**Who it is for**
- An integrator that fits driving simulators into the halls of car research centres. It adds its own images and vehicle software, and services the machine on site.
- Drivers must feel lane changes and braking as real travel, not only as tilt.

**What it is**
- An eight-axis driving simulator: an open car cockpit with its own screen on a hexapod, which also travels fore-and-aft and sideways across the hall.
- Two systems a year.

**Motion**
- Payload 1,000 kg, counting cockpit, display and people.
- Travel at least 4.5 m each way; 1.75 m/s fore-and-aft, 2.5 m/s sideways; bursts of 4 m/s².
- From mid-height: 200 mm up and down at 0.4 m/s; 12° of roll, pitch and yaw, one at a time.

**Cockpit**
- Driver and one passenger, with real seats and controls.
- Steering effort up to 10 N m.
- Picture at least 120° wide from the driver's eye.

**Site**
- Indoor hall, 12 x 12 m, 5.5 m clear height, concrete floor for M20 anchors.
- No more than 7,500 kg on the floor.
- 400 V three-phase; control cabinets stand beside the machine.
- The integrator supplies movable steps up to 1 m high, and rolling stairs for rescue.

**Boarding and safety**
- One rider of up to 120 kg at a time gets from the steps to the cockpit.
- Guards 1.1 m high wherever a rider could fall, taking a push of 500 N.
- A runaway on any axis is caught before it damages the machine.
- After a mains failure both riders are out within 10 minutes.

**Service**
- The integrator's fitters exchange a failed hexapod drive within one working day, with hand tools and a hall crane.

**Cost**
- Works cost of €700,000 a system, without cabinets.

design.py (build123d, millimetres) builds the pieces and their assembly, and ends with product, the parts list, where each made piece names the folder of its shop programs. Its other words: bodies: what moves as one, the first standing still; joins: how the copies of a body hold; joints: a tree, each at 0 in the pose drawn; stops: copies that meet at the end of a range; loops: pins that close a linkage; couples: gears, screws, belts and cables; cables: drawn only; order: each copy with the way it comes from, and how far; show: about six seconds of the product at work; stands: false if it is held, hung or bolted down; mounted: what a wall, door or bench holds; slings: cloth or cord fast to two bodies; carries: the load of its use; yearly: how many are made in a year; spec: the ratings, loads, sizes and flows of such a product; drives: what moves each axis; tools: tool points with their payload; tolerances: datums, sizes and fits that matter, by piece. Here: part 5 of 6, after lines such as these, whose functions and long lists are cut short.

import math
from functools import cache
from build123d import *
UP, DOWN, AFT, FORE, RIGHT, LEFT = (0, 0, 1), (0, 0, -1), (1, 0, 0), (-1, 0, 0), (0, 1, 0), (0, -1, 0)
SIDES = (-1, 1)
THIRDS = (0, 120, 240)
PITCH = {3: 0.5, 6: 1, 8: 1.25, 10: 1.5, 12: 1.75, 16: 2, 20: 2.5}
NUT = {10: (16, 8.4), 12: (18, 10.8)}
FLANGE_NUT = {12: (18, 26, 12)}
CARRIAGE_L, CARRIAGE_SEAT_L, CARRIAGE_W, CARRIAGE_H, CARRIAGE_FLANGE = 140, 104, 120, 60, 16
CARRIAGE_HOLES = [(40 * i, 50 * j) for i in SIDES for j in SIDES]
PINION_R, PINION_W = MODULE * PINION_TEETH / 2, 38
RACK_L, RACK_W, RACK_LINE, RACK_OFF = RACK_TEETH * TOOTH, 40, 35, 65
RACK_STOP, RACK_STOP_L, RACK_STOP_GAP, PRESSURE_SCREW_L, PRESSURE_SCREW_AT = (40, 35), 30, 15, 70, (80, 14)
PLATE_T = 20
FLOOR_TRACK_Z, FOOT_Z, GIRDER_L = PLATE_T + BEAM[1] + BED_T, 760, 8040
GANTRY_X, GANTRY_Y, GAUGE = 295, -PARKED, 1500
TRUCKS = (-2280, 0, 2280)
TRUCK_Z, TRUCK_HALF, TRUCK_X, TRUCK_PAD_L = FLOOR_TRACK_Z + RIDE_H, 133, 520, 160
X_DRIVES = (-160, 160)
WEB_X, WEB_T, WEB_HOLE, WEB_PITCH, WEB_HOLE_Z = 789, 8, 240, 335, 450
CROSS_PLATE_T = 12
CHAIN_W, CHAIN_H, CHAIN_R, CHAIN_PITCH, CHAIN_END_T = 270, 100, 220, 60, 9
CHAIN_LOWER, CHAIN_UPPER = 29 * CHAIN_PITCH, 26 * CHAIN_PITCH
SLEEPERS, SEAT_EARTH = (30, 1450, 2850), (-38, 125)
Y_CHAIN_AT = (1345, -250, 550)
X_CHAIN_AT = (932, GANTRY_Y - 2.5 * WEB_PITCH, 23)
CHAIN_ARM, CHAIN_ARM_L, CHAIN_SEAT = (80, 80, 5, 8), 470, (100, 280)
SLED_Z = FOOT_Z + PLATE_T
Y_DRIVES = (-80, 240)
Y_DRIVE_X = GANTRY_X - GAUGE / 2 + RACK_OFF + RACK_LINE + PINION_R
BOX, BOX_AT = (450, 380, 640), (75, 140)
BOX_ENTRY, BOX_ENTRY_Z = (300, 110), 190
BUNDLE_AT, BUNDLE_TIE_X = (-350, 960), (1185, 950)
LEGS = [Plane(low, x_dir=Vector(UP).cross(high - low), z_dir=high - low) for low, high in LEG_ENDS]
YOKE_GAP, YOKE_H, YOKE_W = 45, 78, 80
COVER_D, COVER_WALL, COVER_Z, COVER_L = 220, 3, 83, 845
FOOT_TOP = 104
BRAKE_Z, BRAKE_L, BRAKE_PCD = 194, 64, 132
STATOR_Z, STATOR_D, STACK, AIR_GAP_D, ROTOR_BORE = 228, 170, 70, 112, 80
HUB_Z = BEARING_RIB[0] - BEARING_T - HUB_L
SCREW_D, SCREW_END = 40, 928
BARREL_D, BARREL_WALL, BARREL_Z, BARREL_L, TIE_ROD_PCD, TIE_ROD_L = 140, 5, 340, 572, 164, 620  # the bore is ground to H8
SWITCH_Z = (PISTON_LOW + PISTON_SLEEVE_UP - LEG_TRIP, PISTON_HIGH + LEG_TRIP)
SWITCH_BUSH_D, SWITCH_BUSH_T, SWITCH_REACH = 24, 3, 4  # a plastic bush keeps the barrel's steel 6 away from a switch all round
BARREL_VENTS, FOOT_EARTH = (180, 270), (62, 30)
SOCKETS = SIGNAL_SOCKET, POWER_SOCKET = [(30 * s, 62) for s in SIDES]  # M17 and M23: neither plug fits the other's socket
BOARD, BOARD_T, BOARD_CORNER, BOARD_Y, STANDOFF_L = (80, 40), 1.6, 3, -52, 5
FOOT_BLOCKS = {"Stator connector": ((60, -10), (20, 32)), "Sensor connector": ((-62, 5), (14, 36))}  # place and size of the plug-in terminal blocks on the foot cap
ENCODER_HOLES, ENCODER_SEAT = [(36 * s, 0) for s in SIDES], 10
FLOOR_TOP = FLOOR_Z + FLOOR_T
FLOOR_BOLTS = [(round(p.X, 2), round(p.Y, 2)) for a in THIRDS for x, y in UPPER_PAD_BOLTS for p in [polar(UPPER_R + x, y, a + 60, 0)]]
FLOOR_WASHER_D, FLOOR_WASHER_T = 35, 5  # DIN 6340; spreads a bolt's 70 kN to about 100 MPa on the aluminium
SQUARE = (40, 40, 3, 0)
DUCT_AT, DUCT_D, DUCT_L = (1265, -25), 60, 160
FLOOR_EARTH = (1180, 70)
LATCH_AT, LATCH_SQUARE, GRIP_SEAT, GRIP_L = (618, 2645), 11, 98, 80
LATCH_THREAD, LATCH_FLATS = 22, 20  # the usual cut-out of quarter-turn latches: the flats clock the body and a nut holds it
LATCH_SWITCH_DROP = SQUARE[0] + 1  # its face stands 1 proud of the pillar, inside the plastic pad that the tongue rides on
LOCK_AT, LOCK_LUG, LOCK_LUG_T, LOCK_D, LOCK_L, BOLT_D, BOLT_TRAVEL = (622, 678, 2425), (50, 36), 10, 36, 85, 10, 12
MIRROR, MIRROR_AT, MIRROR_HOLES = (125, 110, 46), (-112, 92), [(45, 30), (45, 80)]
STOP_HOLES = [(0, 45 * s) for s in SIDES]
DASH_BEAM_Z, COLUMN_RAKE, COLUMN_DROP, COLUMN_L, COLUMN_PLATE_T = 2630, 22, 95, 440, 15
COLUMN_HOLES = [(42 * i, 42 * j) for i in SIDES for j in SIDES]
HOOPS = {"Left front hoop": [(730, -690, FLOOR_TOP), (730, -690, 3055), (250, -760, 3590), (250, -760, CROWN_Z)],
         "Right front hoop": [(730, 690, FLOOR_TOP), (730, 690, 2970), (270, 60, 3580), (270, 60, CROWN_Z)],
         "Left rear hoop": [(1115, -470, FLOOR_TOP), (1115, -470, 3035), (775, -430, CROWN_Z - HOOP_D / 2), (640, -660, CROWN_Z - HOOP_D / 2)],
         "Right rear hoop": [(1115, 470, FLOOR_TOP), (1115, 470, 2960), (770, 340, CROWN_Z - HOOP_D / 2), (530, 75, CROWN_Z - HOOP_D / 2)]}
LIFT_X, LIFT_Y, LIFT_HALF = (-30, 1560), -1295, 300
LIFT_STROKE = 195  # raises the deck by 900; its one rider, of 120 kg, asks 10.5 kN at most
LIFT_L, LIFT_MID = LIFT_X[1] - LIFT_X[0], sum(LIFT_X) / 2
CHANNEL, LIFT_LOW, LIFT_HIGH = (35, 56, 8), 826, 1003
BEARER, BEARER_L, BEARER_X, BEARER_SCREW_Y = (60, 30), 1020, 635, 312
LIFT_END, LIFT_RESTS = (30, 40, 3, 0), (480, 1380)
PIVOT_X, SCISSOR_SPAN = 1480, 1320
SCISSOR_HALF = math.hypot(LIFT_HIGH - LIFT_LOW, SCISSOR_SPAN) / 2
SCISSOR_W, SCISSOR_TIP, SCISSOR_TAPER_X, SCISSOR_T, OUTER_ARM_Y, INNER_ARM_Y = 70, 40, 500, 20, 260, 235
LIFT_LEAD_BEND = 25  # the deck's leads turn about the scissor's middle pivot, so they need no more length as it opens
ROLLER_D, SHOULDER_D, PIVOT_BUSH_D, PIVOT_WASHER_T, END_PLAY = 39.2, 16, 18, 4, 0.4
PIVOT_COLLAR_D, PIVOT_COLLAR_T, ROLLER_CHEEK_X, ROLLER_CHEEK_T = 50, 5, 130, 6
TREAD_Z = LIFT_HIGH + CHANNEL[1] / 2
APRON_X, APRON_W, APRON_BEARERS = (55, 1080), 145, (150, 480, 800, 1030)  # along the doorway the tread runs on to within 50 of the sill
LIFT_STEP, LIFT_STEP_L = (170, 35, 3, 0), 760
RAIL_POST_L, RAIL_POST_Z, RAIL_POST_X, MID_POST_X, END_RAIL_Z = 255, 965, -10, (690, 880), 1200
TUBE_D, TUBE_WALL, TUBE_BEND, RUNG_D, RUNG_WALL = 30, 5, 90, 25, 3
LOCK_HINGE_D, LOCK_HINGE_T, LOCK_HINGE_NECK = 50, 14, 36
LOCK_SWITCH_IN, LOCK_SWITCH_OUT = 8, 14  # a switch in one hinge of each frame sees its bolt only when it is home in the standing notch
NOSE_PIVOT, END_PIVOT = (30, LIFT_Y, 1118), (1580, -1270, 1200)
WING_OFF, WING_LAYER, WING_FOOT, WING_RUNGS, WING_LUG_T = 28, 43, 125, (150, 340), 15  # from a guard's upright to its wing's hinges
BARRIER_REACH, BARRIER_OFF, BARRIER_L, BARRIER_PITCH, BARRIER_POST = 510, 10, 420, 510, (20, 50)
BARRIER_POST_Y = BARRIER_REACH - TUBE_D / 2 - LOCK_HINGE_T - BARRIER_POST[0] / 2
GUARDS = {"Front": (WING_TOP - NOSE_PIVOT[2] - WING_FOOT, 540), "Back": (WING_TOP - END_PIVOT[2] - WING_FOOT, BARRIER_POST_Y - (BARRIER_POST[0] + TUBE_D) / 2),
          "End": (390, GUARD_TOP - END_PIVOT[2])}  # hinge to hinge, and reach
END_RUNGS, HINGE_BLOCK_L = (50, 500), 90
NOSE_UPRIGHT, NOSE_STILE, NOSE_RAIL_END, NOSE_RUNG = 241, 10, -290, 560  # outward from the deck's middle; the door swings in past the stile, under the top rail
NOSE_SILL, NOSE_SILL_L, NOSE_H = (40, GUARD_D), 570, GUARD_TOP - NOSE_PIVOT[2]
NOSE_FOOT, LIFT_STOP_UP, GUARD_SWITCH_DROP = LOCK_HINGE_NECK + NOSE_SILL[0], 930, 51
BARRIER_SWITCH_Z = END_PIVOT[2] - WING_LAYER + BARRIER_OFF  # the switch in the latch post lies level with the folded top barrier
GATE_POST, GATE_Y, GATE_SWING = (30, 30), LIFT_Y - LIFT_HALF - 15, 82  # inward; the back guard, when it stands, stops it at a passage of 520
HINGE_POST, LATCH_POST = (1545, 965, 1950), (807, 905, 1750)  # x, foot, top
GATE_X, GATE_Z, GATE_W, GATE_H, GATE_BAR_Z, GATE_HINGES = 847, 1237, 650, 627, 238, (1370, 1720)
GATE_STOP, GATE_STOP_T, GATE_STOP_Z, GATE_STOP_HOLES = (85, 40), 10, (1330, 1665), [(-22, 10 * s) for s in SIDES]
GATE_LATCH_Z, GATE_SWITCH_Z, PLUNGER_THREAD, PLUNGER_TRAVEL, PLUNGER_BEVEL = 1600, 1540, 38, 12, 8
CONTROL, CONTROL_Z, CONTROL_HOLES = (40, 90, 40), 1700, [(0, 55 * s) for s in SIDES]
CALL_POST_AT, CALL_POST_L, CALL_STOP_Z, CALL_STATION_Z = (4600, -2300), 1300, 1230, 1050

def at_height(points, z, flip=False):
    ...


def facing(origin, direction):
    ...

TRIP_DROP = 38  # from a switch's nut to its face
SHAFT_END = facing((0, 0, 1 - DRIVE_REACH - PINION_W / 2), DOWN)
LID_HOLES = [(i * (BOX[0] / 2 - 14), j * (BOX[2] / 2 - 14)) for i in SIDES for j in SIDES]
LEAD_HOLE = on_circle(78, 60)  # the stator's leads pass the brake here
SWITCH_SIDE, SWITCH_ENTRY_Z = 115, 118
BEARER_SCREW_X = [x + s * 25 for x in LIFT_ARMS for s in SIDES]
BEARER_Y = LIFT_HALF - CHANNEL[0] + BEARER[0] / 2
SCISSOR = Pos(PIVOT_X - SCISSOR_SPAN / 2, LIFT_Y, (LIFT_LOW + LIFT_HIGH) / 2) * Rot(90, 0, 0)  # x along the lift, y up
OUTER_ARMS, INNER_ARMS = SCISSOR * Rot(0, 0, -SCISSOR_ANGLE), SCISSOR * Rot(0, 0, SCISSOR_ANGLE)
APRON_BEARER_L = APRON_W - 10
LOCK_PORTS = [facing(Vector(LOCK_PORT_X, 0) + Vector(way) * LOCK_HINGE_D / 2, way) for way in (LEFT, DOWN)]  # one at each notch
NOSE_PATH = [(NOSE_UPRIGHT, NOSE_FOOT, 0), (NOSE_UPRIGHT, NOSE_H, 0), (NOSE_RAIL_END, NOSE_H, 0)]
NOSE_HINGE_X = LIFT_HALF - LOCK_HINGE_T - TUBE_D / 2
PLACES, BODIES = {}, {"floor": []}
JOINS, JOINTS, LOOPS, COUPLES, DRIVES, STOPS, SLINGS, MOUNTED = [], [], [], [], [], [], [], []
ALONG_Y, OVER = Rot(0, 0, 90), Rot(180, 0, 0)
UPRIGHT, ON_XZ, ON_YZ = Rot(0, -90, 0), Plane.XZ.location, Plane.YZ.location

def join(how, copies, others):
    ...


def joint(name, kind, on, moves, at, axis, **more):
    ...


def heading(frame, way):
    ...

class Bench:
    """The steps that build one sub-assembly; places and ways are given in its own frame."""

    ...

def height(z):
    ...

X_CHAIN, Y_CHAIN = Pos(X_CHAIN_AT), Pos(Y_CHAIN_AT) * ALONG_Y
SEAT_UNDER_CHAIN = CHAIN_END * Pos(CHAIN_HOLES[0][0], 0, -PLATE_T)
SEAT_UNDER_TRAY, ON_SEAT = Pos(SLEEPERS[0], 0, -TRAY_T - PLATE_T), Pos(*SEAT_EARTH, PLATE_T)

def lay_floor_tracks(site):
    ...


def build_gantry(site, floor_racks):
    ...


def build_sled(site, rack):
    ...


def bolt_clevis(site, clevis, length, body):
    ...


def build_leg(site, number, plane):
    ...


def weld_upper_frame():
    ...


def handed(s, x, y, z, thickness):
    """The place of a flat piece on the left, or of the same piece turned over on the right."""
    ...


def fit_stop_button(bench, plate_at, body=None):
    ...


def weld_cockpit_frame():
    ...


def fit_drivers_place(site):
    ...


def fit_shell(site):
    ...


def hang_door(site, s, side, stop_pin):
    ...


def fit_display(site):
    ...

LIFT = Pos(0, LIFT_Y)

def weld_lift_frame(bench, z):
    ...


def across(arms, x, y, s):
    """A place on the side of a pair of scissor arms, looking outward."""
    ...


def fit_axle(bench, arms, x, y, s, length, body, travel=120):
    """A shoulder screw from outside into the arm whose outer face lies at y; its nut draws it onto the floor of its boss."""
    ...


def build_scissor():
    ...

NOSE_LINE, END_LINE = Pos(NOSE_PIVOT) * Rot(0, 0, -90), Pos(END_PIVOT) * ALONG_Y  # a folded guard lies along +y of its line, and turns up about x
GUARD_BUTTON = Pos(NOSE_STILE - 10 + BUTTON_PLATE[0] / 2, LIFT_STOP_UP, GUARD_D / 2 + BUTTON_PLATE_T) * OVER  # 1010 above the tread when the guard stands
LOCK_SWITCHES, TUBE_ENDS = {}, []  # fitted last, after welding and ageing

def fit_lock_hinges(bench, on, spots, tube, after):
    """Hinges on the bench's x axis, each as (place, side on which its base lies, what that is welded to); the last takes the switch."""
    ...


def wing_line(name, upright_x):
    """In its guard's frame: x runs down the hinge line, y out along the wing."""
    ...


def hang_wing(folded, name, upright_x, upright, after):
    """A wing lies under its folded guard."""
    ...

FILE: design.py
def fit_guards(deck, channels, tread):
    half, end_half = SQUARE[0] / 2, GUARDS["End"][0] / 2
    tops, nose_posts, blocks, end_posts = {}, [], [], []

    def weld_post(piece, at, way, onto):
        post = deck.put(piece, at * height(RAIL_POST_Z + RAIL_POST_L / 2) * UPRIGHT, way, 100, weld=[onto])
        tops[post[0]] = at * height(RAIL_POST_Z + RAIL_POST_L)
        return post
    for s, channel, piece, x in zip(SIDES, channels, ("Rail post", "Switch post"), MID_POST_X):
        side = LIFT * Pos(0, s * (LIFT_HALF + half))
        nose_posts += weld_post("Rail post", side * Pos(RAIL_POST_X, 0), (0, s, 0), channel)
        blocks += deck.put("Hinge block", side * Pos(NOSE_PIVOT[0], 0, NOSE_PIVOT[2]) * UPRIGHT, (0, s, 0), weld=nose_posts[-1:])
        weld_post(piece, side * Pos(x, 0), UP, channel)
        end_posts += weld_post("Rail post", Pos(END_PIVOT[0], END_PIVOT[1] + s * (end_half + TUBE_D / 2 + LOCK_HINGE_T + half)), AFT, "Lift end tube-2")
    join("weld", end_posts, tread)  # the tread's edge takes a push on the end guard off the tube's thin wall
    deck.put("End rail", LIFT * facing((RAIL_POST_X, -LIFT_HALF, END_RAIL_Z), RIGHT), weld=nose_posts)

    nose = deck.aside("nose guard", "nose guard", NOSE_LINE)
    sill = nose.put("Nose sill", Pos(0, NOSE_FOOT - NOSE_SILL[0] / 2))
    stile = nose.put("Nose stile", Pos(NOSE_STILE, NOSE_FOOT) * Rot(-90, 0, 0), RIGHT, weld=sill)
    knee = nose.put("Nose rung", Pos(NOSE_STILE, NOSE_RUNG) * Rot(0, 90, 0), AFT, weld=stile)
    rail = nose.put("Nose guard", way=Vector(1, 1).normalized(), weld=sill + stile + knee)
    nose.put("Button plate", GUARD_BUTTON, weld=stile)
    fit_lock_hinges(nose, deck.body, [(-s * NOSE_HINGE_X, -s, seat) for s, seat in zip(SIDES, blocks)], sill, ["end guard"])
    hang_wing(nose, "Front", NOSE_UPRIGHT, rail, ["end guard", "nose guard"])
    fit_stop_button(nose, GUARD_BUTTON)
    deck.take(nose, travel=200)

    end = deck.aside("end guard", "end guard", END_LINE)
    bow = end.put("End guard")
    for y in END_RUNGS[::-1]:
        end.put("End rung", Pos(-end_half, y) * Rot(0, 90, 0), LEFT, y, weld=bow)
    fit_lock_hinges(end, deck.body, [(s * end_half, s, post) for s, post in zip(SIDES, end_posts)], bow, [])
    hang_wing(end, "Back", end_half, bow, ["end guard", "nose guard"])
    deck.take(end, travel=120)
    TUBE_ENDS.append(("Guard plug", nose.body, NOSE_LINE * facing(NOSE_PATH[-1], FORE), rail))
    for plug, body, at, tube in TUBE_ENDS:
        deck.put(plug, at, heading(at, UP), 20, body=body, press=tube)
    for post, top in tops.items():
        deck.put("Post plug", top, press=[post])


def hang_gate(deck, channel):
    hinge_post, latch_post = (deck.put(piece, Pos(x, GATE_Y, (foot + top) / 2) * UPRIGHT, LEFT, weld=channel)
                              for piece, (x, foot, top) in (("Hinge post", HINGE_POST), ("Latch post", LATCH_POST)))
    gate = Bench("gate", "gate", Pos(GATE_X, GATE_Y, GATE_Z) * ON_XZ)
    tubes = gate.put("Gate rung", Pos(0, GATE_BAR_Z) * Rot(0, 90, 0))
    for s in SIDES:
        tubes += gate.put("Gate bow", Pos(GATE_W / 2, 0) * Rot(0, 90 - 90 * s, 0), (s, 0, 0), weld=tubes)
    deck.take(gate, LEFT)
    pivot, half = Vector((HINGE_POST[0] + GATE_X + GATE_W) / 2, GATE_Y, 0), GATE_POST[0] / 2
    for z in GATE_HINGES:
        pin, socket = deck.unit("Gate hinge pin", "Gate hinge socket", "gate", Pos(pivot) * height(z) * Rot(0, 0, 180), LEFT)
        join("weld", [pin], hinge_post)
        join("weld", [socket], tubes[2:])
    joint("gate", "hinge", "lift deck", "gate", pivot + (0, 0, GATE_HINGES[0]), DOWN, range=[0, GATE_SWING], after={"gate latch": PLUNGER_TRAVEL}, lifts_off=True, holds_by="hand")
    seats = [Pos(LATCH_POST[0] - GATE_STOP_HOLES[0][0], GATE_Y - half, z) * ON_XZ for z in GATE_STOP_Z]
    stops = deck.put("Gate stop", seats, LEFT)
    deck.screws(6, 25, [seat * at for seat in seats for at in at_height(GATE_STOP_HOLES, GATE_STOP_T)])
    STOPS.append({"joint": "gate", "at": 0, "between": [tubes[1], stops[1]]})
    latch = Pos(LATCH_POST[0] - half, GATE_Y, GATE_LATCH_Z) * UPRIGHT
    deck.unit("Plunger body", "Plunger pin", "gate latch", latch, FORE, 60)
    joint("gate latch", "slide", "lift deck", "gate latch", latch.position, FORE, range=[0, PLUNGER_TRAVEL], holds_by="hand")  # a hand pulls it; the unit's own spring, not drawn, pushes it home
    deck.put("Gate switch", facing((LATCH_POST[0] - half, GATE_Y, GATE_SWITCH_Z), FORE), FORE)
    deck.put("Guard switch", facing((LATCH_POST[0], GATE_Y - half, BARRIER_SWITCH_Z), LEFT), LEFT, 60)
    deck.put("Guard switch", LIFT * facing((MID_POST_X[1], LIFT_HALF + SQUARE[0], NOSE_PIVOT[2] - WING_LAYER), RIGHT), RIGHT, 60)
    for body, at in LOCK_SWITCHES.values():
        deck.put("Lock switch", at, heading(at, UP), LOCK_SWITCH_IN + 4, body=body)
    control = Pos(HINGE_POST[0] + half, GATE_Y, CONTROL_Z) * ON_YZ
    deck.put("Lift control", control, AFT)
    deck.screws(6, 16, [control * at for at in at_height(CONTROL_HOLES, 4)])


def build_lift(site):
    base = Bench("lift", "sled")
    channels = weld_lift_frame(base, LIFT_LOW)
    bearer_z = LIFT_LOW - (CHANNEL[1] + BEARER[1]) / 2
    for s, channel in zip(SIDES, channels):
        base.put("Lift bearer", LIFT * handed(s, BEARER_X, -BEARER_Y, bearer_z, 0), DOWN, weld=[channel])
        base.put("Roller cheek", LIFT * Pos(ROLLER_CHEEK_X, s * (LIFT_HALF - CHANNEL[2]) + ROLLER_CHEEK_T / 2, LIFT_LOW + CHANNEL[1] / 2) * ON_XZ, weld=[channel])
        rests = base.put("Lift rest", [LIFT * Pos(x, s * (LIFT_HALF - LIFT_END[0] / 2), (LIFT_LOW + LIFT_HIGH) / 2) * UPRIGHT for x in LIFT_RESTS], weld=[channel])
    step = base.put("Lift step", LIFT * Pos(LIFT_X[1] - LIFT_STEP_L / 2, -LIFT_HALF - LIFT_STEP[0] / 2, LIFT_LOW), LEFT, weld=channels[:1])
    base.put("Step cheek", LIFT * Pos(LIFT_X[1], -LIFT_HALF, LIFT_LOW) * ON_YZ, AFT, weld=step + channels[:1])

    deck = Bench("lift deck", "lift deck")
    channels = weld_lift_frame(deck, LIFT_HIGH)
    STOPS.append({"joint": "lift", "at": 0, "between": [channels[1], rests[0]]})
    bearers = deck.put("Apron bearer", [LIFT * Pos(x, LIFT_HALF + APRON_BEARER_L / 2, TREAD_Z - LIFT_END[1] / 2) * ALONG_Y for x in APRON_BEARERS], RIGHT, weld=channels[1:])
    tread = deck.put("Tread plate", LIFT * Pos(LIFT_MID, 0, TREAD_Z), weld=channels + bearers)
    fit_guards(deck, channels, tread)
    hang_gate(deck, channels[:1])

    for s in SIDES:  # at the fixed pivots the rollers serve as spacers
        base.put("Short roller", across(OUTER_ARMS, SCISSOR_HALF, OUTER_ARM_Y + END_PLAY, s), (0, -s, 0))
        deck.put("Long roller", across(INNER_ARMS, SCISSOR_HALF, INNER_ARM_Y + END_PLAY, s), (0, -s, 0))
    base.take(build_scissor(), FORE, 250, (0, 0, 300))
    base.take(deck, AFT, 250, (0, 0, 300))
    for s in SIDES:
        fit_axle(base, OUTER_ARMS, SCISSOR_HALF, OUTER_ARM_Y, s, 55, "outer arms", 270)
        fit_axle(base, INNER_ARMS, SCISSOR_HALF, INNER_ARM_Y, s, 80, "inner arms", 150)
    site.take(base, UP, 20, (0, -900, 0))
    for s in SIDES:
        site.screws(8, 40, [LIFT * Pos(x, s * BEARER_SCREW_Y, bearer_z + BEARER[1] / 2) for x in BEARER_SCREW_X], "sled", (0, 100 * s, 0))


def stand_call_post(site):
    post = Bench("call post", "floor", Pos(*CALL_POST_AT))
    foot = post.put("Anchor plate", ALONG_Y)
    tube = post.put("Call post", height(PLATE_T + CALL_POST_L / 2) * UPRIGHT, weld=foot)
    post.put("Post cap", height(PLATE_T + CALL_POST_L), weld=tube)
    for piece, z, holes, ear in (("Stop button", CALL_STOP_Z, STOP_HOLES, 5), ("Call station", CALL_STATION_Z, CONTROL_HOLES, 4)):
        seat = Pos(CHAIN_ARM[1] / 2, 0, z) * ON_YZ
        post.put(piece, seat, AFT)
        post.screws(6, 12, [seat * at for at in at_height(holes, ear)])
    site.take(post)
    MOUNTED.extend(foot)


def erect():
    site = Bench("simulator", "floor")
    build_sled(site, build_gantry(site, lay_floor_tracks(site)))
    build_lift(site)
    clevises = [build_leg(site, number, plane) for number, plane in enumerate(LEGS, 1)]
    site.body = "platform"
    site.take(weld_upper_frame(), travel=100)
    for clevis in clevises:
        bolt_clevis(site, clevis, 30, "platform")
    frame, stop_pins = weld_cockpit_frame()
    site.take(frame, travel=300)
    site.put("Floor washer", at_height(FLOOR_BOLTS, FLOOR_TOP), then=(-150, 0, 800))
    site.screws(12, 30, at_height(FLOOR_BOLTS, FLOOR_TOP + FLOOR_WASHER_T), then=(-150, 0, 800))
    fit_drivers_place(site)
    fit_shell(site)
    for s, side, stop_pin in zip(SIDES, ("Left", "Right"), stop_pins):
        hang_door(site, s, side, stop_pin)
    fit_display(site)
    stand_call_post(site)
    return site.steps


ORDER = erect()


# ---------------------------------------------------------------- list of pieces

STEEL, ALUMINIUM, SHEET_ALUMINIUM, ALLOY_STEEL = "structural steel S355", "aluminium 6061-T6", "aluminium 5052-H32", "alloy steel 42CrMo4"
FRAME_PAINT, BLACK_PAINT, BODY_PAINT, BRIGHT = "#1a2230 paint", "#0c0e14 paint", "#35597f paint", "aluminium"

MADE = [
    (STEEL, FRAME_PAINT, ["Rail beam", "Left rack beam", "Right rack beam", "Beam cap", "Anchor plate", "Rack strip", "Girder web", "Girder flange",
                          "Rack stop", "Trip cam", "Slow cam", "Cam pad", "Front sled beam", "Gantry ram", "Switch lug", "Pinion washer",
                          "Cross plate", "Carriage pad", "Gantry tie", "Tray bracket", "Chain arm", "Chain seat", "Sled corner", "Corner cap", "Sled beam", "Sled foot", "Striker", "Belly plate", "Pedestal",
                          "Lower pad", "Lift arm", "Lift arm cap", "Upper pad", "Upper beam", "Post foot", "Call post", "Post cap"]),
    ("mild steel S235", FRAME_PAINT, ["Chain tray"]),
    (ALUMINIUM, "#2c4f7c paint", ["Deck sheet"]),
    (STEEL, "#b9c4cc paint", ["Cable post", "Buffer plate"]),
    (STEEL, BLACK_PAINT, [*HOOPS, "Crown plate"]),
    (STEEL, "steel", ["Barrel", "Piston", "Eye sleeve"]),
    (STEEL, "blackened steel", ["Carriage shim"]),
    (STEEL, "chrome", ["Push rod", "Rod plug"]),
    (ALLOY_STEEL, "blackened steel", ["Yoke", "Upper yoke", "Clevis", "Cross", "Roller boss", "Pivot boss"]),
    ("steel C45", "blackened steel", ["Bearing housing", "Rotor hub"]),
    ("phosphor bronze", "bronze", ["Piston sleeve"]),
    ("acetal (POM)", "white plastic", ["Steady ring", "Short roller", "Long roller", "Pivot washer", "Tongue pad"]),
    ("FR4", "green plastic", ["Brake board"]),
    (ALUMINIUM, BLACK_PAINT, ["Foot cap", "Leg cover", "Mirror sail", "Window post", "Edge strip"]),
    (ALUMINIUM, BRIGHT, ["Motor housing", "Leg head", "Front floor", "Rear floor", "Floor beam", "Floor tie", "Outrigger", "Long outrigger", "Under beam", "Hanger", "Short hanger",
                         "Packer", "Cable duct", "A pillar", "B pillar", "Pillar cap", "Hinge lug", "Dash beam", "Column plate", "Hoop socket", "Girder arc", "Screen post",
                         "Door ear", "Door strike", "Door rib", "Door panel", "Door bar", "Nose flange", "Tail flange", "Sill flange", "Screen rim", "Splice plate",
                         "Lift channel", "Lift end tube", "Lift bearer", "Lift step", "Step cheek", "Lift rest", "Outer arm", "Left inner arm", "Right inner arm", "Outer tie", "Inner tie", "Actuator lug",
                         "Tread plate", "Rail post", "Switch post", "Hinge block", "Nose sill", "Wing lug", "Hinge post", "Latch post", "Gate stop",
                         "Outrigger cap", "Wall post", "Stop post", "Button plate", "Lock lug", "Lock keeper", "Barrier post", "Apron bearer", "Roller cheek", "Pivot collar"]),
    (ALUMINIUM, BRIGHT, ["Front guard", "Back guard", "End guard", "Front rung", "Back rung", "End rung", "Nose guard", "Nose stile", "Nose rung", "End rail", "Gate bow", "Gate rung", "Barrier"]),
    (SHEET_ALUMINIUM, BRIGHT, ["Window wall"]),
    (SHEET_ALUMINIUM, "white paint", ["Screen face"]),
    (SHEET_ALUMINIUM, BLACK_PAINT, ["Screen back"]),
    ("foam", "grey plastic", ["Screen core"]),
    ("ABS", BODY_PAINT, ["Nose", "Tail", "Left sill", "Right sill", "Left door skin", "Right door skin"]),
    ("acrylic", "clear", ["Door window", "Rear window"]),
    ("plywood", "#7f9dbb paint", ["Rear deck"]),
    ("plywood", "beech", ["Boarding step", "Step batten"]),
]


def bought(name, material, grams, finish=None, *threads):
    return {"bought": name, "material": material, "grams": grams, "finish": finish or material, "threads": [one for group in threads for one in group]}


def thread(d, top, bottom, points=((0, 0),), male=False, pitch=None, frame=Pos()):
    return [{"male": male, "d": d, "pitch": pitch or PITCH[d], "from": (frame * Pos(x, y, top)).position, "to": (frame * Pos(x, y, bottom)).position} for x, y in points]


GUIDE = "profile rail and flanged carriage 45, 7980 long, 78 kN"
RACK_SET = "rack and pinion set, module 4, 40 teeth, hardened and ground"
TABLE_MOTOR = "geared servo motor 400 V 11 kW, 26 N m, 4000 rpm, planetary gearbox 10:1, 24 V brake, multiturn encoder"
TAPER_BEARING = "tapered roller bearing, bore 30, outside 62, ISO 355 3DB, 40 kN"
LEG_MOTOR = "frameless servo motor 170 x 70, 400 V 4.4 kW, 28 N m, with thermistor"
BALL_SCREW = "ball screw and nut 40 x 20, thread 555 long, ends machined, with grease nipple, 38 kN"
BRAKE = "spring-applied brake 32 N m, 24 V 40 W, bore 25"
ENCODER = "multiturn absolute safety encoder 58, two channels, 24 V, blind hollow shaft 12 for a central screw"
LATCH = "quarter-turn cam latch M22 with flats 20, detents, long spindle and adjustable tongue"
DOOR_LOCK = "solenoid bolt 10, travel 12, M16 nose, 24 V 10 W, locked by its spring, 3000 N, with two-channel position contacts and key release"
STEERING = "steering force servo motor with gearbox and encoder, 230 V 750 W, 12 N m"
ACTUATOR = f"electric linear actuator 24 V, 16000 N, 5 mm/s, stroke 200, self-locking, with adjustable end switches set {LIFT_STROKE} apart and a hexagon for hand lowering"
GATE_HINGE = "weld-on bullet hinge 16 x 60, aluminium"
LOCK_HINGE = "weld-on locking hinge 50, aluminium, push-button release, locks at 0 and 90 degrees, 450 N m, shank 18.5, switch ports M8 x 1"
PLUNGER = "index plunger M20x1.5, bevelled pin 10 that cannot turn, travel 12, no rest position"
SCREWS = [(3, 5), (3, 8), (6, 10), (6, 12), (6, 16), (6, 20), (6, 25), (6, 30), (6, 50), (6, 75), (8, 16), (8, 20), (8, 25), (8, 35), (8, 40), (8, 50), (8, 60), (10, 30), (10, 35),
          (12, 30), (12, 40), (12, 45), (12, 80), (16, 60), (20, 40)]

BOUGHT = {
    **{f"Screw M{d}x{length}": {"bought": f"ISO4762 M{d}x{length}"} for d, length in SCREWS},
    **{f"Nut M{d}": {"bought": f"ISO4032 M{d}"} for d in NUT},
    **{f"Shoulder screw {length}": bought(f"shoulder screw 16 x {length}, M12, ISO 7379, 12.9", "steel", 50 + 1.6 * length, None, thread(12, 0, -18, male=True))
       for length in (35, 45, 55, 60, 80)},
    "Flange nut M12": bought("flange nut M12, DIN 6923, class 10", "steel", 20, None, thread(12, FLANGE_NUT[12][2], 0)),
    "Large washer": bought("large washer 8.4 x 24 x 2, ISO 7093", "steel", 6),
    "Floor washer": bought("hardened washer 13 x 35 x 5, DIN 6340", "steel", 32),
    "Earth stud": bought("earth screw M6 with ring terminal and toothed washer", "steel", 7, None, thread(6, 0, -10, male=True)),
    "Cable grommet": bought("push-in grommet for tube 60 x 3", "rubber EPDM", 12, "black rubber"),
    "Post band": bought("worm-drive hose clip 50-70 x 9, DIN 3017", "steel", 22, "blackened steel"),
    "Sleeve clamp": bought("rubber-lined twin pipe clamp 60/48 x 35", "steel", 240, "blackened steel"),
    "Hoop plug": bought("ribbed end plug for tube 40 x 3", "HDPE", 9, "black plastic"),
    "Post plug": bought("ribbed end plug for square tube 40 x 3", "HDPE", 10, "#b9c4cc plastic"),
    "Rail plug": bought("ribbed end plug for tube 30 x 5", "HDPE", 4, "black plastic"),
    "Guard plug": bought("ribbed end plug for tube 35, bore 19", "HDPE", 5, "black plastic"),
    "Wall rivet": {**bought("blind rivet 4.8 x 12, dome head, ISO 15977", "aluminium", 1.2), "set": True},
    "Door bumper": bought("rubber buffer 20 x 15, stud M6 x 18", "rubber NR", 12, "black rubber", thread(6, 0, -18, male=True)),
    "Pivot bush": bought("wrapped bush 16 x 18 x 20, PTFE lined", "steel", 8),
    "Cover screw": {"bought": "ISO7380 M6x12"},
    "Set screw": {"bought": "ISO4026 M10x12"},
    "Pressure screw": {"bought": f"ISO4017 M12x{PRESSURE_SCREW_L}"},
    "Cam washer": {"bought": "ISO7089 M10"},
    "Tie rod": {"bought": f"ROD M10x{TIE_ROD_L}"},
    "Hinge pin": bought("grooved pin 10 x 40, grooved over a third at one end, with a neck for a clip, steel", "steel", 24),
    "Hinge clip": {"bought": "DIN6799 8"},
    "Cross pin": bought("hardened dowel pin 20 x 70, ISO 8734", "steel", 172),
    "Trunnion": bought("hardened dowel pin 20 x 50, ISO 8734", "steel", 122),
    "Rotor key": bought("parallel key 8 x 7 x 50, DIN 6885 A", "steel", 21),
    "Brake key": bought("parallel key 8 x 7 x 20, DIN 6885 A", "steel", 8),
    "Profile rail": bought(GUIDE, "steel", 83000),
    **{name: bought(GUIDE, "steel", 2800, None, thread(12, CARRIAGE_H, CARRIAGE_H - CARRIAGE_FLANGE, CARRIAGE_HOLES)) for name in ("Gantry carriage", "Sled carriage")},
    **{name: bought(f"steel-filled epoxy chocking resin, {grams} g", "epoxy resin", grams, "#30343a plastic")
       for name, grams in (("Rail bed", 5600), ("Floor rack bed", 3100), ("Gantry rack bed", 5200))},
    "Rack": bought(RACK_SET, "steel", 21500),
    "Pinion": bought(RACK_SET, "steel", 5200),
    "Table motor": bought(TABLE_MOTOR, "steel", 44000, BLACK_PAINT),
    "Table motor shaft": bought(TABLE_MOTOR, "steel", 5000, None, thread(20, 0, -42, frame=SHAFT_END)),
    "Table buffer": bought("hydraulic shock absorber 80 x 200 stroke, 9 kJ, M20 stud", "steel", 7500, "zinc steel", thread(20, 0, -20, male=True)),
    "Sled buffer": bought("hydraulic shock absorber 80 x 300 stroke, 9 kJ, M20 stud", "steel", 10700, "zinc steel", thread(20, 0, -20, male=True)),
    "Cable chain": bought("cable chain 270 x 100, bend radius 220, 67 links, end brackets with strain relief combs", "PA6-GF30", 22000, "#1c2028 plastic"),
    "Junction box": bought("terminal enclosure 450 x 380 x 640 with terminal rows and fuse terminals", "steel", 24000, FRAME_PAINT,
                           thread(6, 0, -6, LID_HOLES, frame=Pos(0, -BOX[1] / 2, BOX[2] / 2) * ON_XZ)),
    "Junction box lid": bought("lid for terminal enclosure 450 x 640", "steel", 4000, FRAME_PAINT),
    "Needle bearing": bought("combined needle and thrust bearing 20 x 27 x 18.2", "steel", 40),
    "Bearing cap": bought("sealing end cap 27 x 3.5", "steel", 6, "black rubber"),
    "Bearing cup": bought(TAPER_BEARING, "steel", 80),
    "Bearing cone": bought(TAPER_BEARING, "steel", 150),
    "Stator": bought(LEG_MOTOR, "steel", 6800, "copper"),
    "Rotor": bought(LEG_MOTOR, "steel", 2400),
    "Ball screw": bought(BALL_SCREW, "steel", 6400, None, thread(30, HUB_Z + 2, HUB_Z - 12, male=True, pitch=1.5), thread(8, SCREW_END + 16, SCREW_END - 4),
                         thread(6, 0, 12, frame=height(BRAKE_Z - BRAKE_L - ENCODER_SEAT))),
    "Ball nut": bought(BALL_SCREW, "steel", 1700),
    "Lock nut": bought("slotted shaft nut KM6, M30 x 1.5", "steel", 43, None, thread(30, 7, 0, pitch=1.5)),
    "Tab washer": bought("tab washer MB6, ISO 2982", "steel", 8),
    "Shaft seal": bought("radial shaft seal 40 x 68 x 7, DIN 3760", "rubber FKM", 28, "black rubber"),
    "Cover plug": bought("blanking plug for hole 16, panel 3", "rubber NBR", 2, "black rubber"),
    "Port plug": bought("blanking plug for hole 32, panel 3", "rubber NBR", 7, "black rubber"),
    "Brake": bought(BRAKE, "steel", 5200, None, thread(3, -BRAKE_L, 8 - BRAKE_L, ENCODER_HOLES)),
    "Brake disc": bought(BRAKE, "steel", 500),
    "Encoder": bought(ENCODER, "aluminium", 200),
    "Encoder hub": bought(ENCODER, "steel", 60),
    "Standoff": bought("hexagon standoff M3 x 5, male-female", "brass", 1.2, None, thread(3, 0, -6, male=True), thread(3, STANDOFF_L, 0.5)),
    "Leg socket": bought("power connector M23, 6 poles, keyed, panel socket M20 x 1.5, 630 V 30 A", "brass", 50, "chrome",
                         thread(20, 0, -14, male=True, pitch=1.5), thread(23, 18, 5, male=True, pitch=1)),
    "Leg plug": bought("power connector M23, 6 poles, keyed, angled plug, 630 V 30 A", "brass", 130, "chrome", thread(23, 6, 18, pitch=1)),
    "Signal socket": bought("signal connector M17, 17 poles, keyed, panel socket M16 x 1.5, 60 V 3.6 A", "brass", 28, "chrome",
                            thread(16, 0, -14, male=True, pitch=1.5), thread(17, 18, 5, male=True, pitch=1)),
    "Signal plug": bought("signal connector M17, 17 poles, keyed, angled plug, 60 V 3.6 A", "brass", 70, "chrome", thread(17, 6, 18, pitch=1)),
    "Limit switch": bought("inductive proximity switch M12 x 1, 22 long, range 4, 24 V, NC, with plug-in lead", "brass", 18, None,
                           thread(12, 0, -SWITCH_REACH - SWITCH_BUSH_T, male=True, pitch=1)),
    "Switch bush": bought("sensor adapter M24 x 1 to M12 x 1", "PA6", 3, "black plastic",
                          thread(SWITCH_BUSH_D, 0, -SWITCH_REACH, male=True, pitch=1), thread(12, SWITCH_BUSH_T, -SWITCH_REACH, pitch=1)),
    "Stator connector": bought("plug-in terminal block with flanges, 3 poles, keyed and latched, 630 V 32 A", "PA6", 25, "green plastic"),
    "Sensor connector": bought("plug-in terminal block with flanges, 2 x 8 poles, keyed and latched, 160 V 8 A", "PA6", 18, "green plastic"),
    "Travel switch": bought("inductive proximity switch M12 x 1, 50 long, range 4, 24 V, NC", "brass", 30, None, thread(12, 0, -TRIP_DROP, male=True, pitch=1)),
    "Slow switch": bought("inductive safety switch M12 x 1, 50 long, range 4, 24 V, two channels, NC", "brass", 30, None, thread(12, 0, -TRIP_DROP, male=True, pitch=1)),
    "Guide bush": bought("wrapped bush 80 x 85 x 50, PTFE lined", "steel", 240),
    "Wiper": bought("rod wiper 80 x 90 x 7/10", "rubber NBR", 20, "black rubber"),
    "Leg buffer": bought("rubber buffer ring 126 x 102 x 30", "rubber NR", 142, "black rubber"),
    "Bellows": bought("sewn fabric bellows 220/80 x 280, 250 to 700 long, with breather and neck clip", "fabric", 450, "#8fb0c8 plastic"),
    "Cuff clip": bought("worm-drive hose clip 210-230 x 9, DIN 3017", "steel", 50),
    "Stop button": bought("emergency stop station 68 x 68, 40 mm head, 2 NC, 24 V", "PC", 190, "#d8d020 plastic"),
    "Lift control": bought("control station 40 x 90, two hold-to-run buttons and a 30 mm emergency stop, 2 NC, 24 V", "aluminium", 290),
    "Call station": bought("control station 40 x 90, two hold-to-run buttons and a key switch, 24 V", "aluminium", 290),
    "Left mirror": bought("car door mirror, left", "ABS", 900, "black plastic", thread(6, 0, 13, MIRROR_HOLES, frame=ON_XZ)),
    "Right mirror": bought("car door mirror, right", "ABS", 900, "black plastic", thread(6, 0, -13, MIRROR_HOLES, frame=ON_XZ)),
    "Latch body": bought(LATCH, "zinc", 150, "black plastic", thread(22, 0, 14, male=True, pitch=1.5)),
    "Latch handle": bought(LATCH, "steel", 220, "black plastic", thread(6, GRIP_SEAT + 16, GRIP_SEAT + 2)),
    "Door grip": bought("T handle 80 for a square of 11", "zinc", 140, "black plastic"),
    "Latch nut": bought("panel nut M22 x 1.5, hexagon 27, 6 thick, serrated", "steel", 11, "zinc steel", thread(LATCH_THREAD, 6, 0, pitch=1.5)),
    "Door lock": bought(DOOR_LOCK, "steel", 420, None, thread(16, LOCK_LUG_T, 0, male=True, pitch=1.5)),
    "Door bolt": bought(DOOR_LOCK, "steel", 32),
    **{name: bought("inductive safety switch M12 x 1, 50 long, flush, range 4 on all metals, 24 V, two channels, NO", "brass", 30, None, thread(12, 0, -drop, male=True, pitch=1))
       for name, drop in (("Latch switch", LATCH_SWITCH_DROP), ("Gate switch", TRIP_DROP))},
    "Guard switch": bought("inductive safety switch M12 x 1, 65 long, range 4 on all metals, 24 V, two channels, NO", "brass", 38, None,
                           thread(12, 0, -GUARD_SWITCH_DROP, male=True, pitch=1)),
    "Seat": bought("car seat on runners, with belt and buckle switch", "steel", 18000, "#22252b plastic"),
    "Pedal box": bought("three-pedal unit with travel sensors, 24 V", "steel", 6000, BLACK_PAINT),
    "Gear lever": bought("gear lever unit with switches, 24 V", "steel", 3000, "black plastic"),
    "Dashboard": bought("car dashboard with instruments, 24 V 60 W, on its console", "ABS", 14000, "#22252b plastic"),
    "Steering motor": bought(STEERING, "steel", 8000, BLACK_PAINT, thread(8, 0, -20, COLUMN_HOLES)),
    "Steering shaft": bought(STEERING, "steel", 1600, None, thread(8, COLUMN_L - 1, COLUMN_L - 21)),
    "Steering wheel": bought("car steering wheel 370, hexagon hub", "aluminium", 1800, "black plastic"),
    "Projector": bought("DLP projector 230 V 250 W with ceiling mount", "ABS", 3400, "#b8bcb8 plastic", thread(10, 0, -25)),
    "Side stay": bought("tension rod 8 with turnbuckle and eyes, 1160 long", "steel", 700),
    "Middle stay": bought("tension rod 8 with turnbuckle and eyes, 1460 long", "steel", 820),
    "Lift actuator": bought(ACTUATOR, "aluminium", 6600),
    "Lift actuator rod": bought(ACTUATOR, "steel", 900),
    "Lock hinge base": bought(LOCK_HINGE, ALUMINIUM, 130, BRIGHT, *[thread(8, 0, -LOCK_SWITCH_IN - 2, pitch=1, frame=port) for port in LOCK_PORTS]),
    "Lock hinge arm": bought(LOCK_HINGE, ALUMINIUM, 190, BRIGHT),
    "Lock switch": bought("inductive safety switch M8 x 1, 22 long, flush, 24 V, two channels, NO, for wiring in series", "steel", 10, None,
                          thread(8, 0, -LOCK_SWITCH_IN, male=True, pitch=1)),
    "Plunger body": bought(PLUNGER, "steel", 61, "zinc steel", thread(20, 0, -PLUNGER_THREAD, male=True, pitch=1.5)),
    "Plunger pin": bought(PLUNGER, "steel", 61, "black plastic"),
    "Gate hinge pin": bought(GATE_HINGE, ALUMINIUM, 25, BRIGHT),
    "Gate hinge socket": bought(GATE_HINGE, ALUMINIUM, 12, BRIGHT),
}


# ---------------------------------------------------------------- cables

CABLES = []
PALE, BUFF, DARK, ORANGE, EARTH = "#9db8c8 plastic", "#a8a284 plastic", "black rubber", "#d8701c plastic", "#7aa81e plastic"
TERMINAL_Y, TERMINAL_Z, ENTRY_Z = BOX_AT[1] + BOX[1] / 2 - 35, SLED_Z + 302, SLED_Z + BOX_ENTRY_Z


def run(body, *stations, frame=Pos()):
    """Points of a cable on one body, each with the cable's direction there."""
    return [[body, (frame * Pos(point)).position, heading(frame, way).normalized()] for point, way in stations]


def cable(d, finish, *runs):
    CABLES.append({"d": d, "finish": finish, "through": [station for one in runs for station in one]})


def through_chain(frame, fixed, moving, lane, layer=0):
    low, radius = CHAIN_H / 2 + layer, CHAIN_R - layer
    return run(fixed, ((0, lane, low), AFT), frame=frame) + run(
        moving, ((CHAIN_LOWER, lane, low), AFT), ((CHAIN_LOWER + radius, lane, low + radius), UP), ((CHAIN_LOWER, lane, low + 2 * radius), FORE),
        ((CHAIN_LOWER - CHAIN_UPPER - 40, lane, low + 2 * radius), FORE), frame=frame)


def from_cabinet(d, lane, layer=0):
    return run("floor", ((-400, lane, d / 2 + layer - X_CHAIN_AT[2]), AFT), frame=X_CHAIN) + through_chain(X_CHAIN, "floor", "gantry", lane, layer)


def from_box(s, y, z=0):
    """From a terminal out through the junction box's rear (1) or front (-1) wall."""
    return run("sled", ((BOX_AT[0] + s * (20 + y / 2), TERMINAL_Y, TERMINAL_Z), DOWN), ((BOX_AT[0] + s * BOX[0] / 2, y, ENTRY_Z + z), (s, 0, 0)))


def wire_table():
    web_x, web_hole_y = GANTRY_X + WEB_X, GANTRY_Y - WEB_PITCH / 2
    ties = [Plane((x, *BUNDLE_AT), x_dir=(0, -1, -1), z_dir=FORE).location for x in BUNDLE_TIE_X]
    # Eight motor cables, and a second layer of trunks that the junction box fans out: four of 30 cores for the signals of two axes each,
    # one for 24 V and the lift actuator, one for 230 V, one for the stop circuit and its switches, and one for field bus and video fibres
    for d, finish, layer in ((20, PALE, 0), (15, BUFF, -18)):
        for lane in range(-77, 78, 22):
            cable(d, finish, from_cabinet(d, lane, layer),
                  run("gantry", ((850 + lane, web_hole_y - WEB_PITCH, WEB_HOLE_Z - layer), RIGHT), ((web_x, web_hole_y - 48 - lane / 2 - layer / 2, WEB_HOLE_Z - 0.8 * lane + layer), AFT),
                      ((Y_CHAIN_AT[0] + lane, -520, 450 + layer), (0, 1, 0.7))),
                  through_chain(Y_CHAIN, "gantry", "sled", -lane, layer),
                  *[run("sled", ((lane, -layer, 0), UP), frame=tie) for tie in ties],
                  run("sled", ((680, -290 - lane, 1000 - layer), (-1, 0.7, 0)),
                      ((BOX_AT[0] + BOX[0] / 2, BOX_AT[1] - lane, ENTRY_Z - layer), FORE), ((BOX_AT[0] + 60 - lane, TERMINAL_Y + layer, TERMINAL_Z), UP)))
    for tie in ties:
        cable(6, DARK, run("sled", ((0, 29, 0), FORE), ((-72, 29, 0), FORE), ((-91, 8, 0), LEFT), ((-72, -13, 0), AFT), ((72, -13, 0), AFT), ((91, 8, 0), RIGHT), ((72, 29, 0), FORE), ((0, 29, 0), FORE), frame=tie))
    lanes = iter(range(-70, 71, 20))
    for truck in (TRUCKS[0], TRUCKS[2]):
        for x in X_DRIVES:
            for s, d, finish in ((-1, 14, ORANGE), (1, 9, DARK)):
                lane, way = next(lanes), RIGHT if truck > 0 else LEFT
                socket = Vector(GANTRY_X + x - 95, GANTRY_Y + truck + TRUCK_HALF + CROSS_PLATE_T + 520, FLOOR_TRACK_Z + RACK_LINE + PINION_R + 22 * s)
                holes = [((GANTRY_X + lane, GANTRY_Y + y, 440), RIGHT) for y in (-200, truck + 200) if truck > 0]
                cable(d, finish, from_cabinet(d, lane, 22), run("gantry", *holes, (socket + (-90, -200 * way[1], 170), (0, way[1], -0.7)), (socket, AFT)))
    for y, entry in zip(Y_DRIVES, (10, 120)):
        for s, d, finish in ((-1, 14, DARK), (1, 9, DARK)):
            socket = Vector(Y_DRIVE_X + 22 * s, y - 95, SLED_Z + 520)
            cable(d, finish, from_box(-1, entry + 20 + 10 * s, 20), run("sled", ((-180, y - 60, 1150), (0, -0.7, 1)), (socket + (20, -70, -50), UP), (socket, RIGHT)))
    x_switch, y_switch = ((at * height(12)).position for at in PLACES["Travel switch"])
    cable(5, DARK, from_cabinet(5, 86, 22), run("gantry", ((x_switch.X, -900, 350), RIGHT), (x_switch + (0, -40, 130), (0, 1, -0.5)), (x_switch, DOWN)))
    cable(5, DARK, from_box(1, 250, 35), run("sled", ((650, 40, 960), AFT), (y_switch, DOWN)))
    x_switch, y_switch = ((at * height(12)).position for at in PLACES["Slow switch"])
    cable(5, DARK, from_cabinet(5, -86, 22), run("gantry", ((x_switch.X, x_switch.Y + 220, 420), LEFT), (x_switch + (0, 20, 110), (0, -1, -2)), (x_switch, DOWN)))
    cable(5, DARK, from_box(1, 275, 38), run("sled", ((340, 340, 990), RIGHT), ((-100, 400, 920), FORE), ((-660, 650, 900), RIGHT), (y_switch + (-50, 0, 70), (1, 0, -1)), (y_switch, DOWN)))

def wire_earth():
    """The guides don't conduct: floor tracks, gantry, sled and platform each have a wire and a stud."""
    lane, head = 100, ON_SEAT * height(8)
    cable(8, EARTH, run("floor", ((-400, SEAT_EARTH[1], 4 - X_CHAIN_AT[2]), AFT), ((SEAT_UNDER_TRAY * head).position, (1, 0, -0.3)), frame=X_CHAIN))
    for frame, fixed, moving in ((X_CHAIN, "floor", "gantry"), (Y_CHAIN, "gantry", "sled")):
        start, end = ((seat * head).position for seat in (SEAT_UNDER_TRAY, SEAT_UNDER_CHAIN))
        cable(8, EARTH, run(fixed, (start, (0, -1, 1)), ((40, lane, CHAIN_H / 2), AFT), frame=frame), through_chain(frame, fixed, moving, lane)[1:-1],
              run(moving, ((end.X + 50, lane, 2 * CHAIN_R + CHAIN_H / 2), FORE), (end, (0, 1, -1)), frame=frame))
    cable(6, EARTH, run("platform", ((DUCT_AT[0], DUCT_AT[1] + 20, FLOOR_TOP), UP), ((*FLOOR_EARTH, FLOOR_TOP + 8), DOWN)))


def wire_leg(number, plane):
    name, s, angle, frame = f"leg {number}", (-1) ** number, THIRDS[(number - 1) // 2], plane.location
    level = Plane(plane.origin, x_dir=plane.x_dir, z_dir=UP).location
    for k, ((x, y), d) in enumerate(zip(SOCKETS, (9, 13))):
        lane, side = 16 * s + 16 * k, {0: 0, 120: 1, 240: -1}[angle]
        start = from_box(1, 130 + 3 * lane, -35)
        if side:
            start = from_box(-1, 72 + 32 * side + lane, -35) + run("sled", ((-330, 72 + 32 * side + lane, 930), FORE), ((-440 + side * lane, 80 + 200 * side, 910), (0, side, 0)))
        cable(d, DARK, start, run("sled", ((-s * 150, -300 + lane, -155), RIGHT), ((-s * (190 + 16 * k), 0, -30), (0, 1, 1)), frame=level),
              run(name, ((x - s * 55, y + 95 + s * x / 2, 47), (s, 0, 0)), ((x, y + 40, 47), LEFT), frame=frame))
    (signal, power), board_z = [((x, y, YOKE_H + 2), UP) for x, y in SOCKETS], FOOT_TOP + 12
    out_of_foot = ((*SOCKETS[0], FOOT_TOP - 6), UP)
    (stator_x, stator_y), (sensor_x, sensor_y) = (at for at, _ in FOOT_BLOCKS.values())
    header_z, plug_z = FOOT_TOP + 6, FOOT_TOP + 16
    cable(7, ORANGE, run(name, power, ((*SOCKETS[1], FOOT_TOP), UP), ((38, 30, board_z - 4), LEFT), ((stator_x - 10, stator_y + 6, header_z), (1, -1, 0)), frame=frame))
    cable(7, ORANGE, run(name, ((stator_x, stator_y + 15, plug_z), RIGHT), ((50, 52, plug_z), (-1, 2, 0)), ((*LEAD_HOLE, BRAKE_Z - BRAKE_L + 5), UP), ((*LEAD_HOLE, STATOR_Z - 13), UP), frame=frame))
    cable(3, EARTH, run(name, power, ((*SOCKETS[1], FOOT_TOP), UP), ((*FOOT_EARTH, FOOT_TOP + 8), (1, -1, -1)), frame=frame))
    cable(6, DARK, run(name, signal, out_of_foot, ((-42, 40, header_z + 2), (-1, -3, 0)), ((sensor_x + 7, sensor_y + 12, header_z), (-1, -1, 0)), frame=frame))
    cable(5, DARK, run(name, ((sensor_x + 5.5, sensor_y - 5, plug_z), AFT), ((-29, 0, plug_z), AFT), frame=frame))  # encoder
    cable(4, DARK, run(name, signal, out_of_foot, ((-38, 30, board_z - 4), LEFT), ((-42, -10, board_z - 4), LEFT), ((-17, BOARD_Y + 17, board_z), LEFT), frame=frame))
    cable(4, DARK, run(name, ((24, BOARD_Y + 17, board_z), RIGHT), ((42, -18, BRAKE_Z - BRAKE_L), UP), frame=frame))
    gap = COVER_D / 2 - COVER_WALL - 3
    for across, aside, z in zip((-2, 2), (-2, 22), SWITCH_Z):
        cable(3, DARK, run(name, ((sensor_x - across, sensor_y + 17, plug_z), RIGHT), frame=frame),
              run(name, ((82, across, SWITCH_ENTRY_Z), AFT), ((95, across, SWITCH_ENTRY_Z - 2), AFT), ((gap, across, SWITCH_ENTRY_Z + 10), UP), ((gap, across, BARREL_Z), UP),
                  ((gap - 6, aside, SWITCH_Z[0] - 30), UP), ((gap - 6, aside, z - 20), UP), ((88, 0, z), FORE), frame=frame * Rot(0, 0, SWITCH_SIDE)))


def wire_lift():
    def to_lift(lane):
        return from_box(1, 10 + lane, -35) + run("sled", ((430 + lane, -200, 900), LEFT), ((700, -700 + lane, 890), (1, -1, 0)), ((1200 + 10 * lane, -980, 775), LEFT))

    def over_lower_tie(y):
        """A lead leaves the sled on the axis of the scissor's lower pivot."""
        return run("sled", ((PIVOT_X, y, LIFT_LOW), UP)) + run("outer arms", ((1370, y, 885), FORE))
    inside, aft, under = LIFT_Y + INNER_ARM_Y - SCISSOR_T - 15, PIVOT_X + 35, LIFT_HIGH - CHANNEL[1] / 2 - 20
    cable(9, DARK, to_lift(0), over_lower_tie(inside - 52), run("lift actuator", ((0, 110.5, 70), LEFT), frame=PLACES["Lift actuator"][0]))

    def to_deck(k, s):
        """Along the scissor arms, round their middle pivot, and out under the deck's outer (-1) or inner (1) side."""
        y, r = inside - 6 * k, LIFT_LEAD_BEND
        middle = Vector(SCISSOR.position.X, y, SCISSOR.position.Z)
        return (to_lift(10 + k) + over_lower_tie(y) + run("outer arms", (middle - (0, 0, r), FORE), (middle - (r, 0, 0), UP))
                + run("inner arms", (middle + (r / 2, 0, r), AFT), ((1370, y, 935), AFT))
                + run("lift deck", ((aft - 25, y, under), AFT), ((aft, y + 30 * s, under), (0, s, 0)), ((aft, LIFT_Y + s * (LIFT_HALF - 10), under), (0, s, 0))))

    def along_deck(k, s, x):
        y, z = LIFT_Y + s * (LIFT_HALF + 4), LIFT_HIGH - 24 + 6 * (k % 2)
        return to_deck(k, s) + run("lift deck", ((aft - 110, y + 6 * s, z), FORE), ((x, y, z), FORE))

    def into(frame):
        """The last point of a cable to the switch in this frame's hinge."""
        body, at = LOCK_SWITCHES[frame]
        return run(body, ((0, 0, LOCK_SWITCH_OUT), DOWN), frame=at)

    def out_of(frame):
        return [[body, point, -way] for body, point, way in into(frame)]
    control, button = (PLACES["Lift control"][0] * Pos(0, -CONTROL[1] / 2, 18)).position, (PLACES["Stop button"][0] * Pos(-22, 34, 25)).position
    cable(5, PALE, to_deck(7, -1), run("lift deck", ((control.X - 30, GATE_Y, under - 5), AFT), ((control.X - 14, GATE_Y, under + 25), UP), ((control.X - 14, GATE_Y, control.Z - 100), UP), (control, UP)))
    for k, s, switch, nut in ((6, -1, PLACES["Gate switch"][0], 12), (5, -1, PLACES["Guard switch"][0], 14), (2, 1, PLACES["Guard switch"][1], 14)):
        end, way = (switch * height(nut)).position, heading(switch, DOWN)
        rise = Vector((end - way * 25).X, LIFT_Y + s * (LIFT_HALF + SQUARE[0] + 10), TREAD_Z)
        cable(5, PALE, along_deck(k, s, end.X + 150), run("lift deck", ((end.X + 70, rise.Y, LIFT_HIGH - 20), FORE), (rise, UP), (end - way * 25 - (0, 0, 25), UP), (end, way)))
    x, y, z = NOSE_PIVOT[0], LIFT_Y + LIFT_HALF, NOSE_PIVOT[2]

    def to_nose(k):
        """Under the apron, and up past its front edge."""
        low = LIFT_HIGH - 30 + 6 * k
        return along_deck(k, 1, MID_POST_X[1] + 130) + run("lift deck", ((MID_POST_X[1], y + 48, low), FORE), ((MID_POST_X[1] - 150, y + 8, low), FORE), ((x + 60, y + 8, low), FORE), ((x, y + 12 + 8 * k, TREAD_Z), UP))
    cable(5, PALE, to_nose(0), run("lift deck", ((x + 45, y + 5, z - 45), (1, -0.5, 1))),
          run("nose guard", ((x + 85, y - 20, z - 10), LEFT), ((x + 90, button.Y + 40, z - 21), LEFT), ((x + 140, button.Y + 12, z - 17), AFT), ((button.X - 200, button.Y + 12, z - 17), AFT), (button, AFT)))
    # The hinges' switches are wired in series, from frame to frame; each lead passes close to the axis that it crosses
    cable(4, PALE, to_nose(1), run("lift deck", ((x - 15, y - 12, z - 60), (-1, -1, 0.5)), ((x - 62, y - 8, z - 25), UP)), into("nose guard"))
    cable(4, PALE, out_of("nose guard"), run("lift deck", ((x - 55, y - 45, z), LEFT), ((x, y - 120, z), (1, -2, 0))),
          run("nose guard", ((x + 32, LIFT_Y, z), LEFT), ((x + 32, LIFT_Y - NOSE_UPRIGHT + 20, z - 30), LEFT), ((x + 70, LIFT_Y - LIFT_HALF - 25, z - 38), (1, -1, 0))), into("front guard"))
    x, y, z = END_PIVOT[0], into("end guard")[0][1].Y, END_PIVOT[2]
    cable(4, PALE, to_deck(3, 1)[:-2], run("lift deck", ((x, y, RAIL_POST_Z + 20), UP), ((x + 10, y, z - 80), UP), ((x + 58, y, z - 20), UP)), into("end guard"))
    cable(4, PALE, to_deck(4, 1), run("lift deck", ((x - 20, y + 75, RAIL_POST_Z + 40), UP), ((x, y + 55, z - 60), UP)), run("end guard", ((x - 60, y + 75, z - 10), FORE)), into("back guard"))
    wing, foot, reach = END_LINE * wing_line("Back", GUARDS["End"][0] / 2), GUARDS["Back"][0] / 2, GUARDS["Back"][1]
    knee, over = BARRIER_PITCH - foot, -BARRIER_OFF - BARRIER_POST[1] / 2 - 3
    cable(4, PALE, out_of("back guard"), run("end guard", ((foot - 15, -50, 0), FORE), ((foot - 70, 0, 0), RIGHT), frame=wing),
          run("back guard", ((foot - 12, 100, -16), RIGHT), ((foot - 12, reach - TUBE_BEND, -16), RIGHT), ((foot - TUBE_BEND, reach, -19), FORE), ((knee + 40, BARRIER_POST_Y, over), FORE),
              ((knee - 45, BARRIER_POST_Y + 8, over), (-1, 0.5, 0)), frame=wing), into("knee barrier"))
    cable(4, PALE, out_of("knee barrier"), run("back guard", ((knee - 110, BARRIER_POST_Y + 13, over), FORE), ((60 - foot, BARRIER_POST_Y, over), FORE), ((-40 - foot, BARRIER_POST_Y, over), FORE), frame=wing),
          into("top barrier"))
    for y, z, out in ((-24, CALL_STOP_Z - 34, 25), (14, CALL_STATION_Z - CONTROL[1] / 2, 20)):  # from the cabinet along the floor and up the attendant's post
        face = CHAIN_ARM[1] / 2
        cable(7, DARK, run("floor", ((260, y, 3.5), FORE), ((180, 2 * y, PLATE_T + 5), FORE), ((face + 50, 2 * y, PLATE_T + 5), FORE), ((face + 4, y, 100), UP), ((face + 4, y, z - 80), UP), ((face + out, y, z), UP),
                           frame=Pos(*CALL_POST_AT)))
